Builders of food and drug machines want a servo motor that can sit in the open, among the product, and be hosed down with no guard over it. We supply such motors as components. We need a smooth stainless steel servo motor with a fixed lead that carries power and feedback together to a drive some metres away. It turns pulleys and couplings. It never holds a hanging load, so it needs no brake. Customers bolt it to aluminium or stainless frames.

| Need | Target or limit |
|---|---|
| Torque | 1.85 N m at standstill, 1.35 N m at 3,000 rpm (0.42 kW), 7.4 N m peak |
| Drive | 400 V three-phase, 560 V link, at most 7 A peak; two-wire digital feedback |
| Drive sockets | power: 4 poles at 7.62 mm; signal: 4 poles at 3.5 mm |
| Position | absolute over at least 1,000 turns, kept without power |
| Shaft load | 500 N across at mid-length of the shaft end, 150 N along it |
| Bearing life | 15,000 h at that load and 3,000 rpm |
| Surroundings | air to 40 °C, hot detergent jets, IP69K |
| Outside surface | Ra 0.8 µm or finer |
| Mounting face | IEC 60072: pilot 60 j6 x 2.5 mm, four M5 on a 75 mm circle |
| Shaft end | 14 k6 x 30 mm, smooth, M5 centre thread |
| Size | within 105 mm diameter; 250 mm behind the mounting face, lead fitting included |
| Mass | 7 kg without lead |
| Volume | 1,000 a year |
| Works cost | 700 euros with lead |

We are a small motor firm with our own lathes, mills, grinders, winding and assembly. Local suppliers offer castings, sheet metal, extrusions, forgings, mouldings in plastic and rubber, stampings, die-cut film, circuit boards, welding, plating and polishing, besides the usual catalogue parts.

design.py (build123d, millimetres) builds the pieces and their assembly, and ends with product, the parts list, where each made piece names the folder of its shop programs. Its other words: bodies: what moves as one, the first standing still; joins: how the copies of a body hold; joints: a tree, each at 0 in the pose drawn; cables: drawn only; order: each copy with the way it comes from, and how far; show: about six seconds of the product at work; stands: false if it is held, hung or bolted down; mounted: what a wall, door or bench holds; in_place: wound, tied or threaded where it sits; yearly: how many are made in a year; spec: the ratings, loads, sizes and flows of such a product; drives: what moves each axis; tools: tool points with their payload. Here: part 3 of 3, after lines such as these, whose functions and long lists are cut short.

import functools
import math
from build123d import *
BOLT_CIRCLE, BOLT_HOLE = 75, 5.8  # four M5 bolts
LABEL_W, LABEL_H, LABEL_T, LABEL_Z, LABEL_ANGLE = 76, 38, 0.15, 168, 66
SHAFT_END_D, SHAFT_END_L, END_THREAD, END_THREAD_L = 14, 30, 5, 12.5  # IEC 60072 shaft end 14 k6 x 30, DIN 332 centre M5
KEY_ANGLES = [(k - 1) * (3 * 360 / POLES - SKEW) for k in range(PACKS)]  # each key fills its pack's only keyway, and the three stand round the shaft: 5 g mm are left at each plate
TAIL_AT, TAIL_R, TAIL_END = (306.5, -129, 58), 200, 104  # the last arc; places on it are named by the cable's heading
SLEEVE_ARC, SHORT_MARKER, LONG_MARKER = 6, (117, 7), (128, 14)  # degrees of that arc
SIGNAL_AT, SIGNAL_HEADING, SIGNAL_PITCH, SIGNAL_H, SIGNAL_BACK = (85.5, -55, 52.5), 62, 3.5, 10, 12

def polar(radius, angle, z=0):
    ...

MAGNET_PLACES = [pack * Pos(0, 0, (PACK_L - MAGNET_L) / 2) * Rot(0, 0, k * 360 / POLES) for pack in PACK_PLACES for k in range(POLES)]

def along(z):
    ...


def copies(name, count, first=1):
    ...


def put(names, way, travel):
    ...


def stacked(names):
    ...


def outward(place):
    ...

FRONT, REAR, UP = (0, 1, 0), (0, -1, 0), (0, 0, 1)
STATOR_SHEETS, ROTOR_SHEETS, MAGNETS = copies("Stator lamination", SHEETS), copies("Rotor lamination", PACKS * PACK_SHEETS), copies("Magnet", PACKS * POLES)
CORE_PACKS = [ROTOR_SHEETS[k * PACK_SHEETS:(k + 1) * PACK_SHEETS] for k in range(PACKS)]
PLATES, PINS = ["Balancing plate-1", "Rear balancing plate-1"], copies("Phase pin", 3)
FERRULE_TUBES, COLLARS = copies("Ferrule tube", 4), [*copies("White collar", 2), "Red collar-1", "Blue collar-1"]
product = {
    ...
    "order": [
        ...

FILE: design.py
        {"group": "wound tube", "steps": [
            {"put": ["Housing tube-1"]},
            put("@stator", FRONT, 155),  # the potting's four bars stand in the ledge's holes, and clock stator and carrier
            put(["Thermistor-1", "Sensor sleeve-1"], REAR, 60),
            {"put": ["Potting-1"], "in_place": "poured"},
            put("Bearing carrier-1", REAR, 55),
            put("Housing seal-1", FRONT, 10)]},
        *[{"group": f"pack {k + 1}", "steps": stacked(sheets)} for k, sheets in enumerate(CORE_PACKS)],
        {"group": "rotor", "steps": [
            {"put": ["Shaft-1"]},
            put(PLATES[0], REAR, 130),
            *[step for k, angle in enumerate(KEY_ANGLES, 1) for step in (put(f"Key-{k}", outward(Rot(0, 0, angle)), 10), put(f"@pack {k}", REAR, 125))],
            put(PLATES[1], REAR, 30),  # warm
            *[put(magnet, outward(place), 10) for magnet, place in zip(MAGNETS, MAGNET_PLACES)],
            {"put": ["Rotor wrap-1"], "in_place": "wound"},  # once cured, the rotor is spun on its seats and both plates are drilled to G2.5, 4 g mm each
            put(["Rear bearing inner ring-1", "Rear bearing outer ring-1"], REAR, 20)]},  # warm
        {"put": ["Front shield-1"]},
        put(["Front bearing inner ring-1", "Front bearing outer ring-1"], REAR, 40),
        put("Bore shim-1", REAR, 30),
        put("Bore circlip-1", REAR, 30),
        put("@rotor", REAR, 80),  # pressed in; a sleeve through the seal's bore backs the inner ring, so that the balls bear no load
        put("Shaft shim-1", FRONT, 45),
        put("Shaft circlip-1", FRONT, 45),
        put("Shaft seal-1", FRONT, 40),  # over a protecting cone
        put(copies("Tie rod", 4), REAR, 150),
        put("@wound tube", REAR, 155),  # a 32 mandrel in the shaft's cone runs ahead in the carrier's open bore, and holds the rotor off the stator all the way
        put(copies("Tie nut", 4), REAR, 40),  # 1.2 N m: 8 kN in all, on 800 mm2 of the ledge
        put("Wave spring-1", REAR, 45),
        put("Spring shim-1", REAR, 45),
        put("Spring circlip-1", REAR, 45),
        put(["Encoder housing-1", "Encoder board-1", "Encoder cover-1", "Encoder shaft-1", "Encoder coupling-1"], REAR, 50),
        put("Encoder screw-1", REAR, 60),
        put(copies("Wing screw", 2), REAR, 50),
        put("Washer-1", REAR, 40),
        put("Earth lug-1", REAR, 40),
        put("Lock washer-1", REAR, 40),
        put("Earth screw-1", REAR, 50),
        put(["Phase plug-1", *copies("Phase contact", 3)], REAR, 40),  # its contacts are crimped to the cores on the bench
        put(copies("Encoder plug", 2), REAR, 25),
        put("Housing seal-2", REAR, 10),
        {"group": "cover", "steps": [
            {"put": ["Rear cover-1"]},
            put(["Gland body-1", "Gland base seal-1", "Gland shield spring-1", "Gland insert-1", "Gland nut-1"], REAR, 15),
            put("Gland braid-1", REAR, 30)]},
        put("@cover", REAR, 15),  # threaded on the cable before the wiring; it slides along it while the gland's nut is slack
        put(copies("Screw seal", 4), REAR, 10),
        put(copies("Cover screw", 4), REAR, 60),  # 3 N m, into the tube's ledge: they put no load on the carrier or the tie rods
        put("Rating label-1", outward(Rot(0, 0, LABEL_ANGLE)), 25),
        put("Warning sign-1", outward(Rot(0, 0, LABEL_ANGLE)), 25),
        put("Shaft cap-1", FRONT, 35),
        # What follows is wrapped round the cable, slid along it or wired to it
        put("Long marker-1", polar(1, LONG_MARKER[0]), 10),
        put("Short marker-1", polar(1, SHORT_MARKER[0]), 10),
        put("Shrink sleeve-1", polar(1, TAIL_END), 25),
        put("Shield braid-1", polar(1, TAIL_END), 30),
        put(["Shield clamp band-1", "Shield clamp screw-1"], polar(1, TAIL_END), 20),
        put(["Power plug-1", "Shield plate-1", "Knurled screw-1", *copies("Plate screw", 2), *copies("Terminal screw", 5)], polar(1, TAIL_END), 30),
        put(copies("Signal sleeve", 2), UP, 20),
        put("Signal plug-1", UP, 20),
        *[put(list(ferrule), polar(-1, SIGNAL_HEADING), 10) for ferrule in zip(FERRULE_TUBES, COLLARS)],
        {"put": ["Cable tie-1"], "in_place": "tied"},
    ],
    "show": [
        {"move": {"shaft": 90}, "seconds": 0.7},
        {"move": {"shaft": 180}, "seconds": 0.7},
        {"move": {"shaft": -180}, "seconds": 1.4},
        {"move": {"shaft": 1080}, "seconds": 3.2, "steady": True},
    ],
    "stands": False,
    "mounted": ["Front shield-1"],
    "spec": {
        "grams": 6700,
        "volts": 400, "watts": 420, "ip": 69,  # from a servo drive, never straight from the mains
        "mates": [["Front shield-1", f"PCD {BOLT_CIRCLE}"], ["Shaft-1", f"M{END_THREAD}"]],
        "loads": [{"on": "Shaft-1", "newtons": 500, "way": [0, 0, -1], "at": list(along(-SHAFT_END_L / 2).position)},
                  {"on": "Shaft-1", "newtons": 150, "way": list(REAR), "at": list(along(-SHAFT_END_L).position)},
                  {"joint": "shaft", "newton_metres": 7.4}],
    },
}
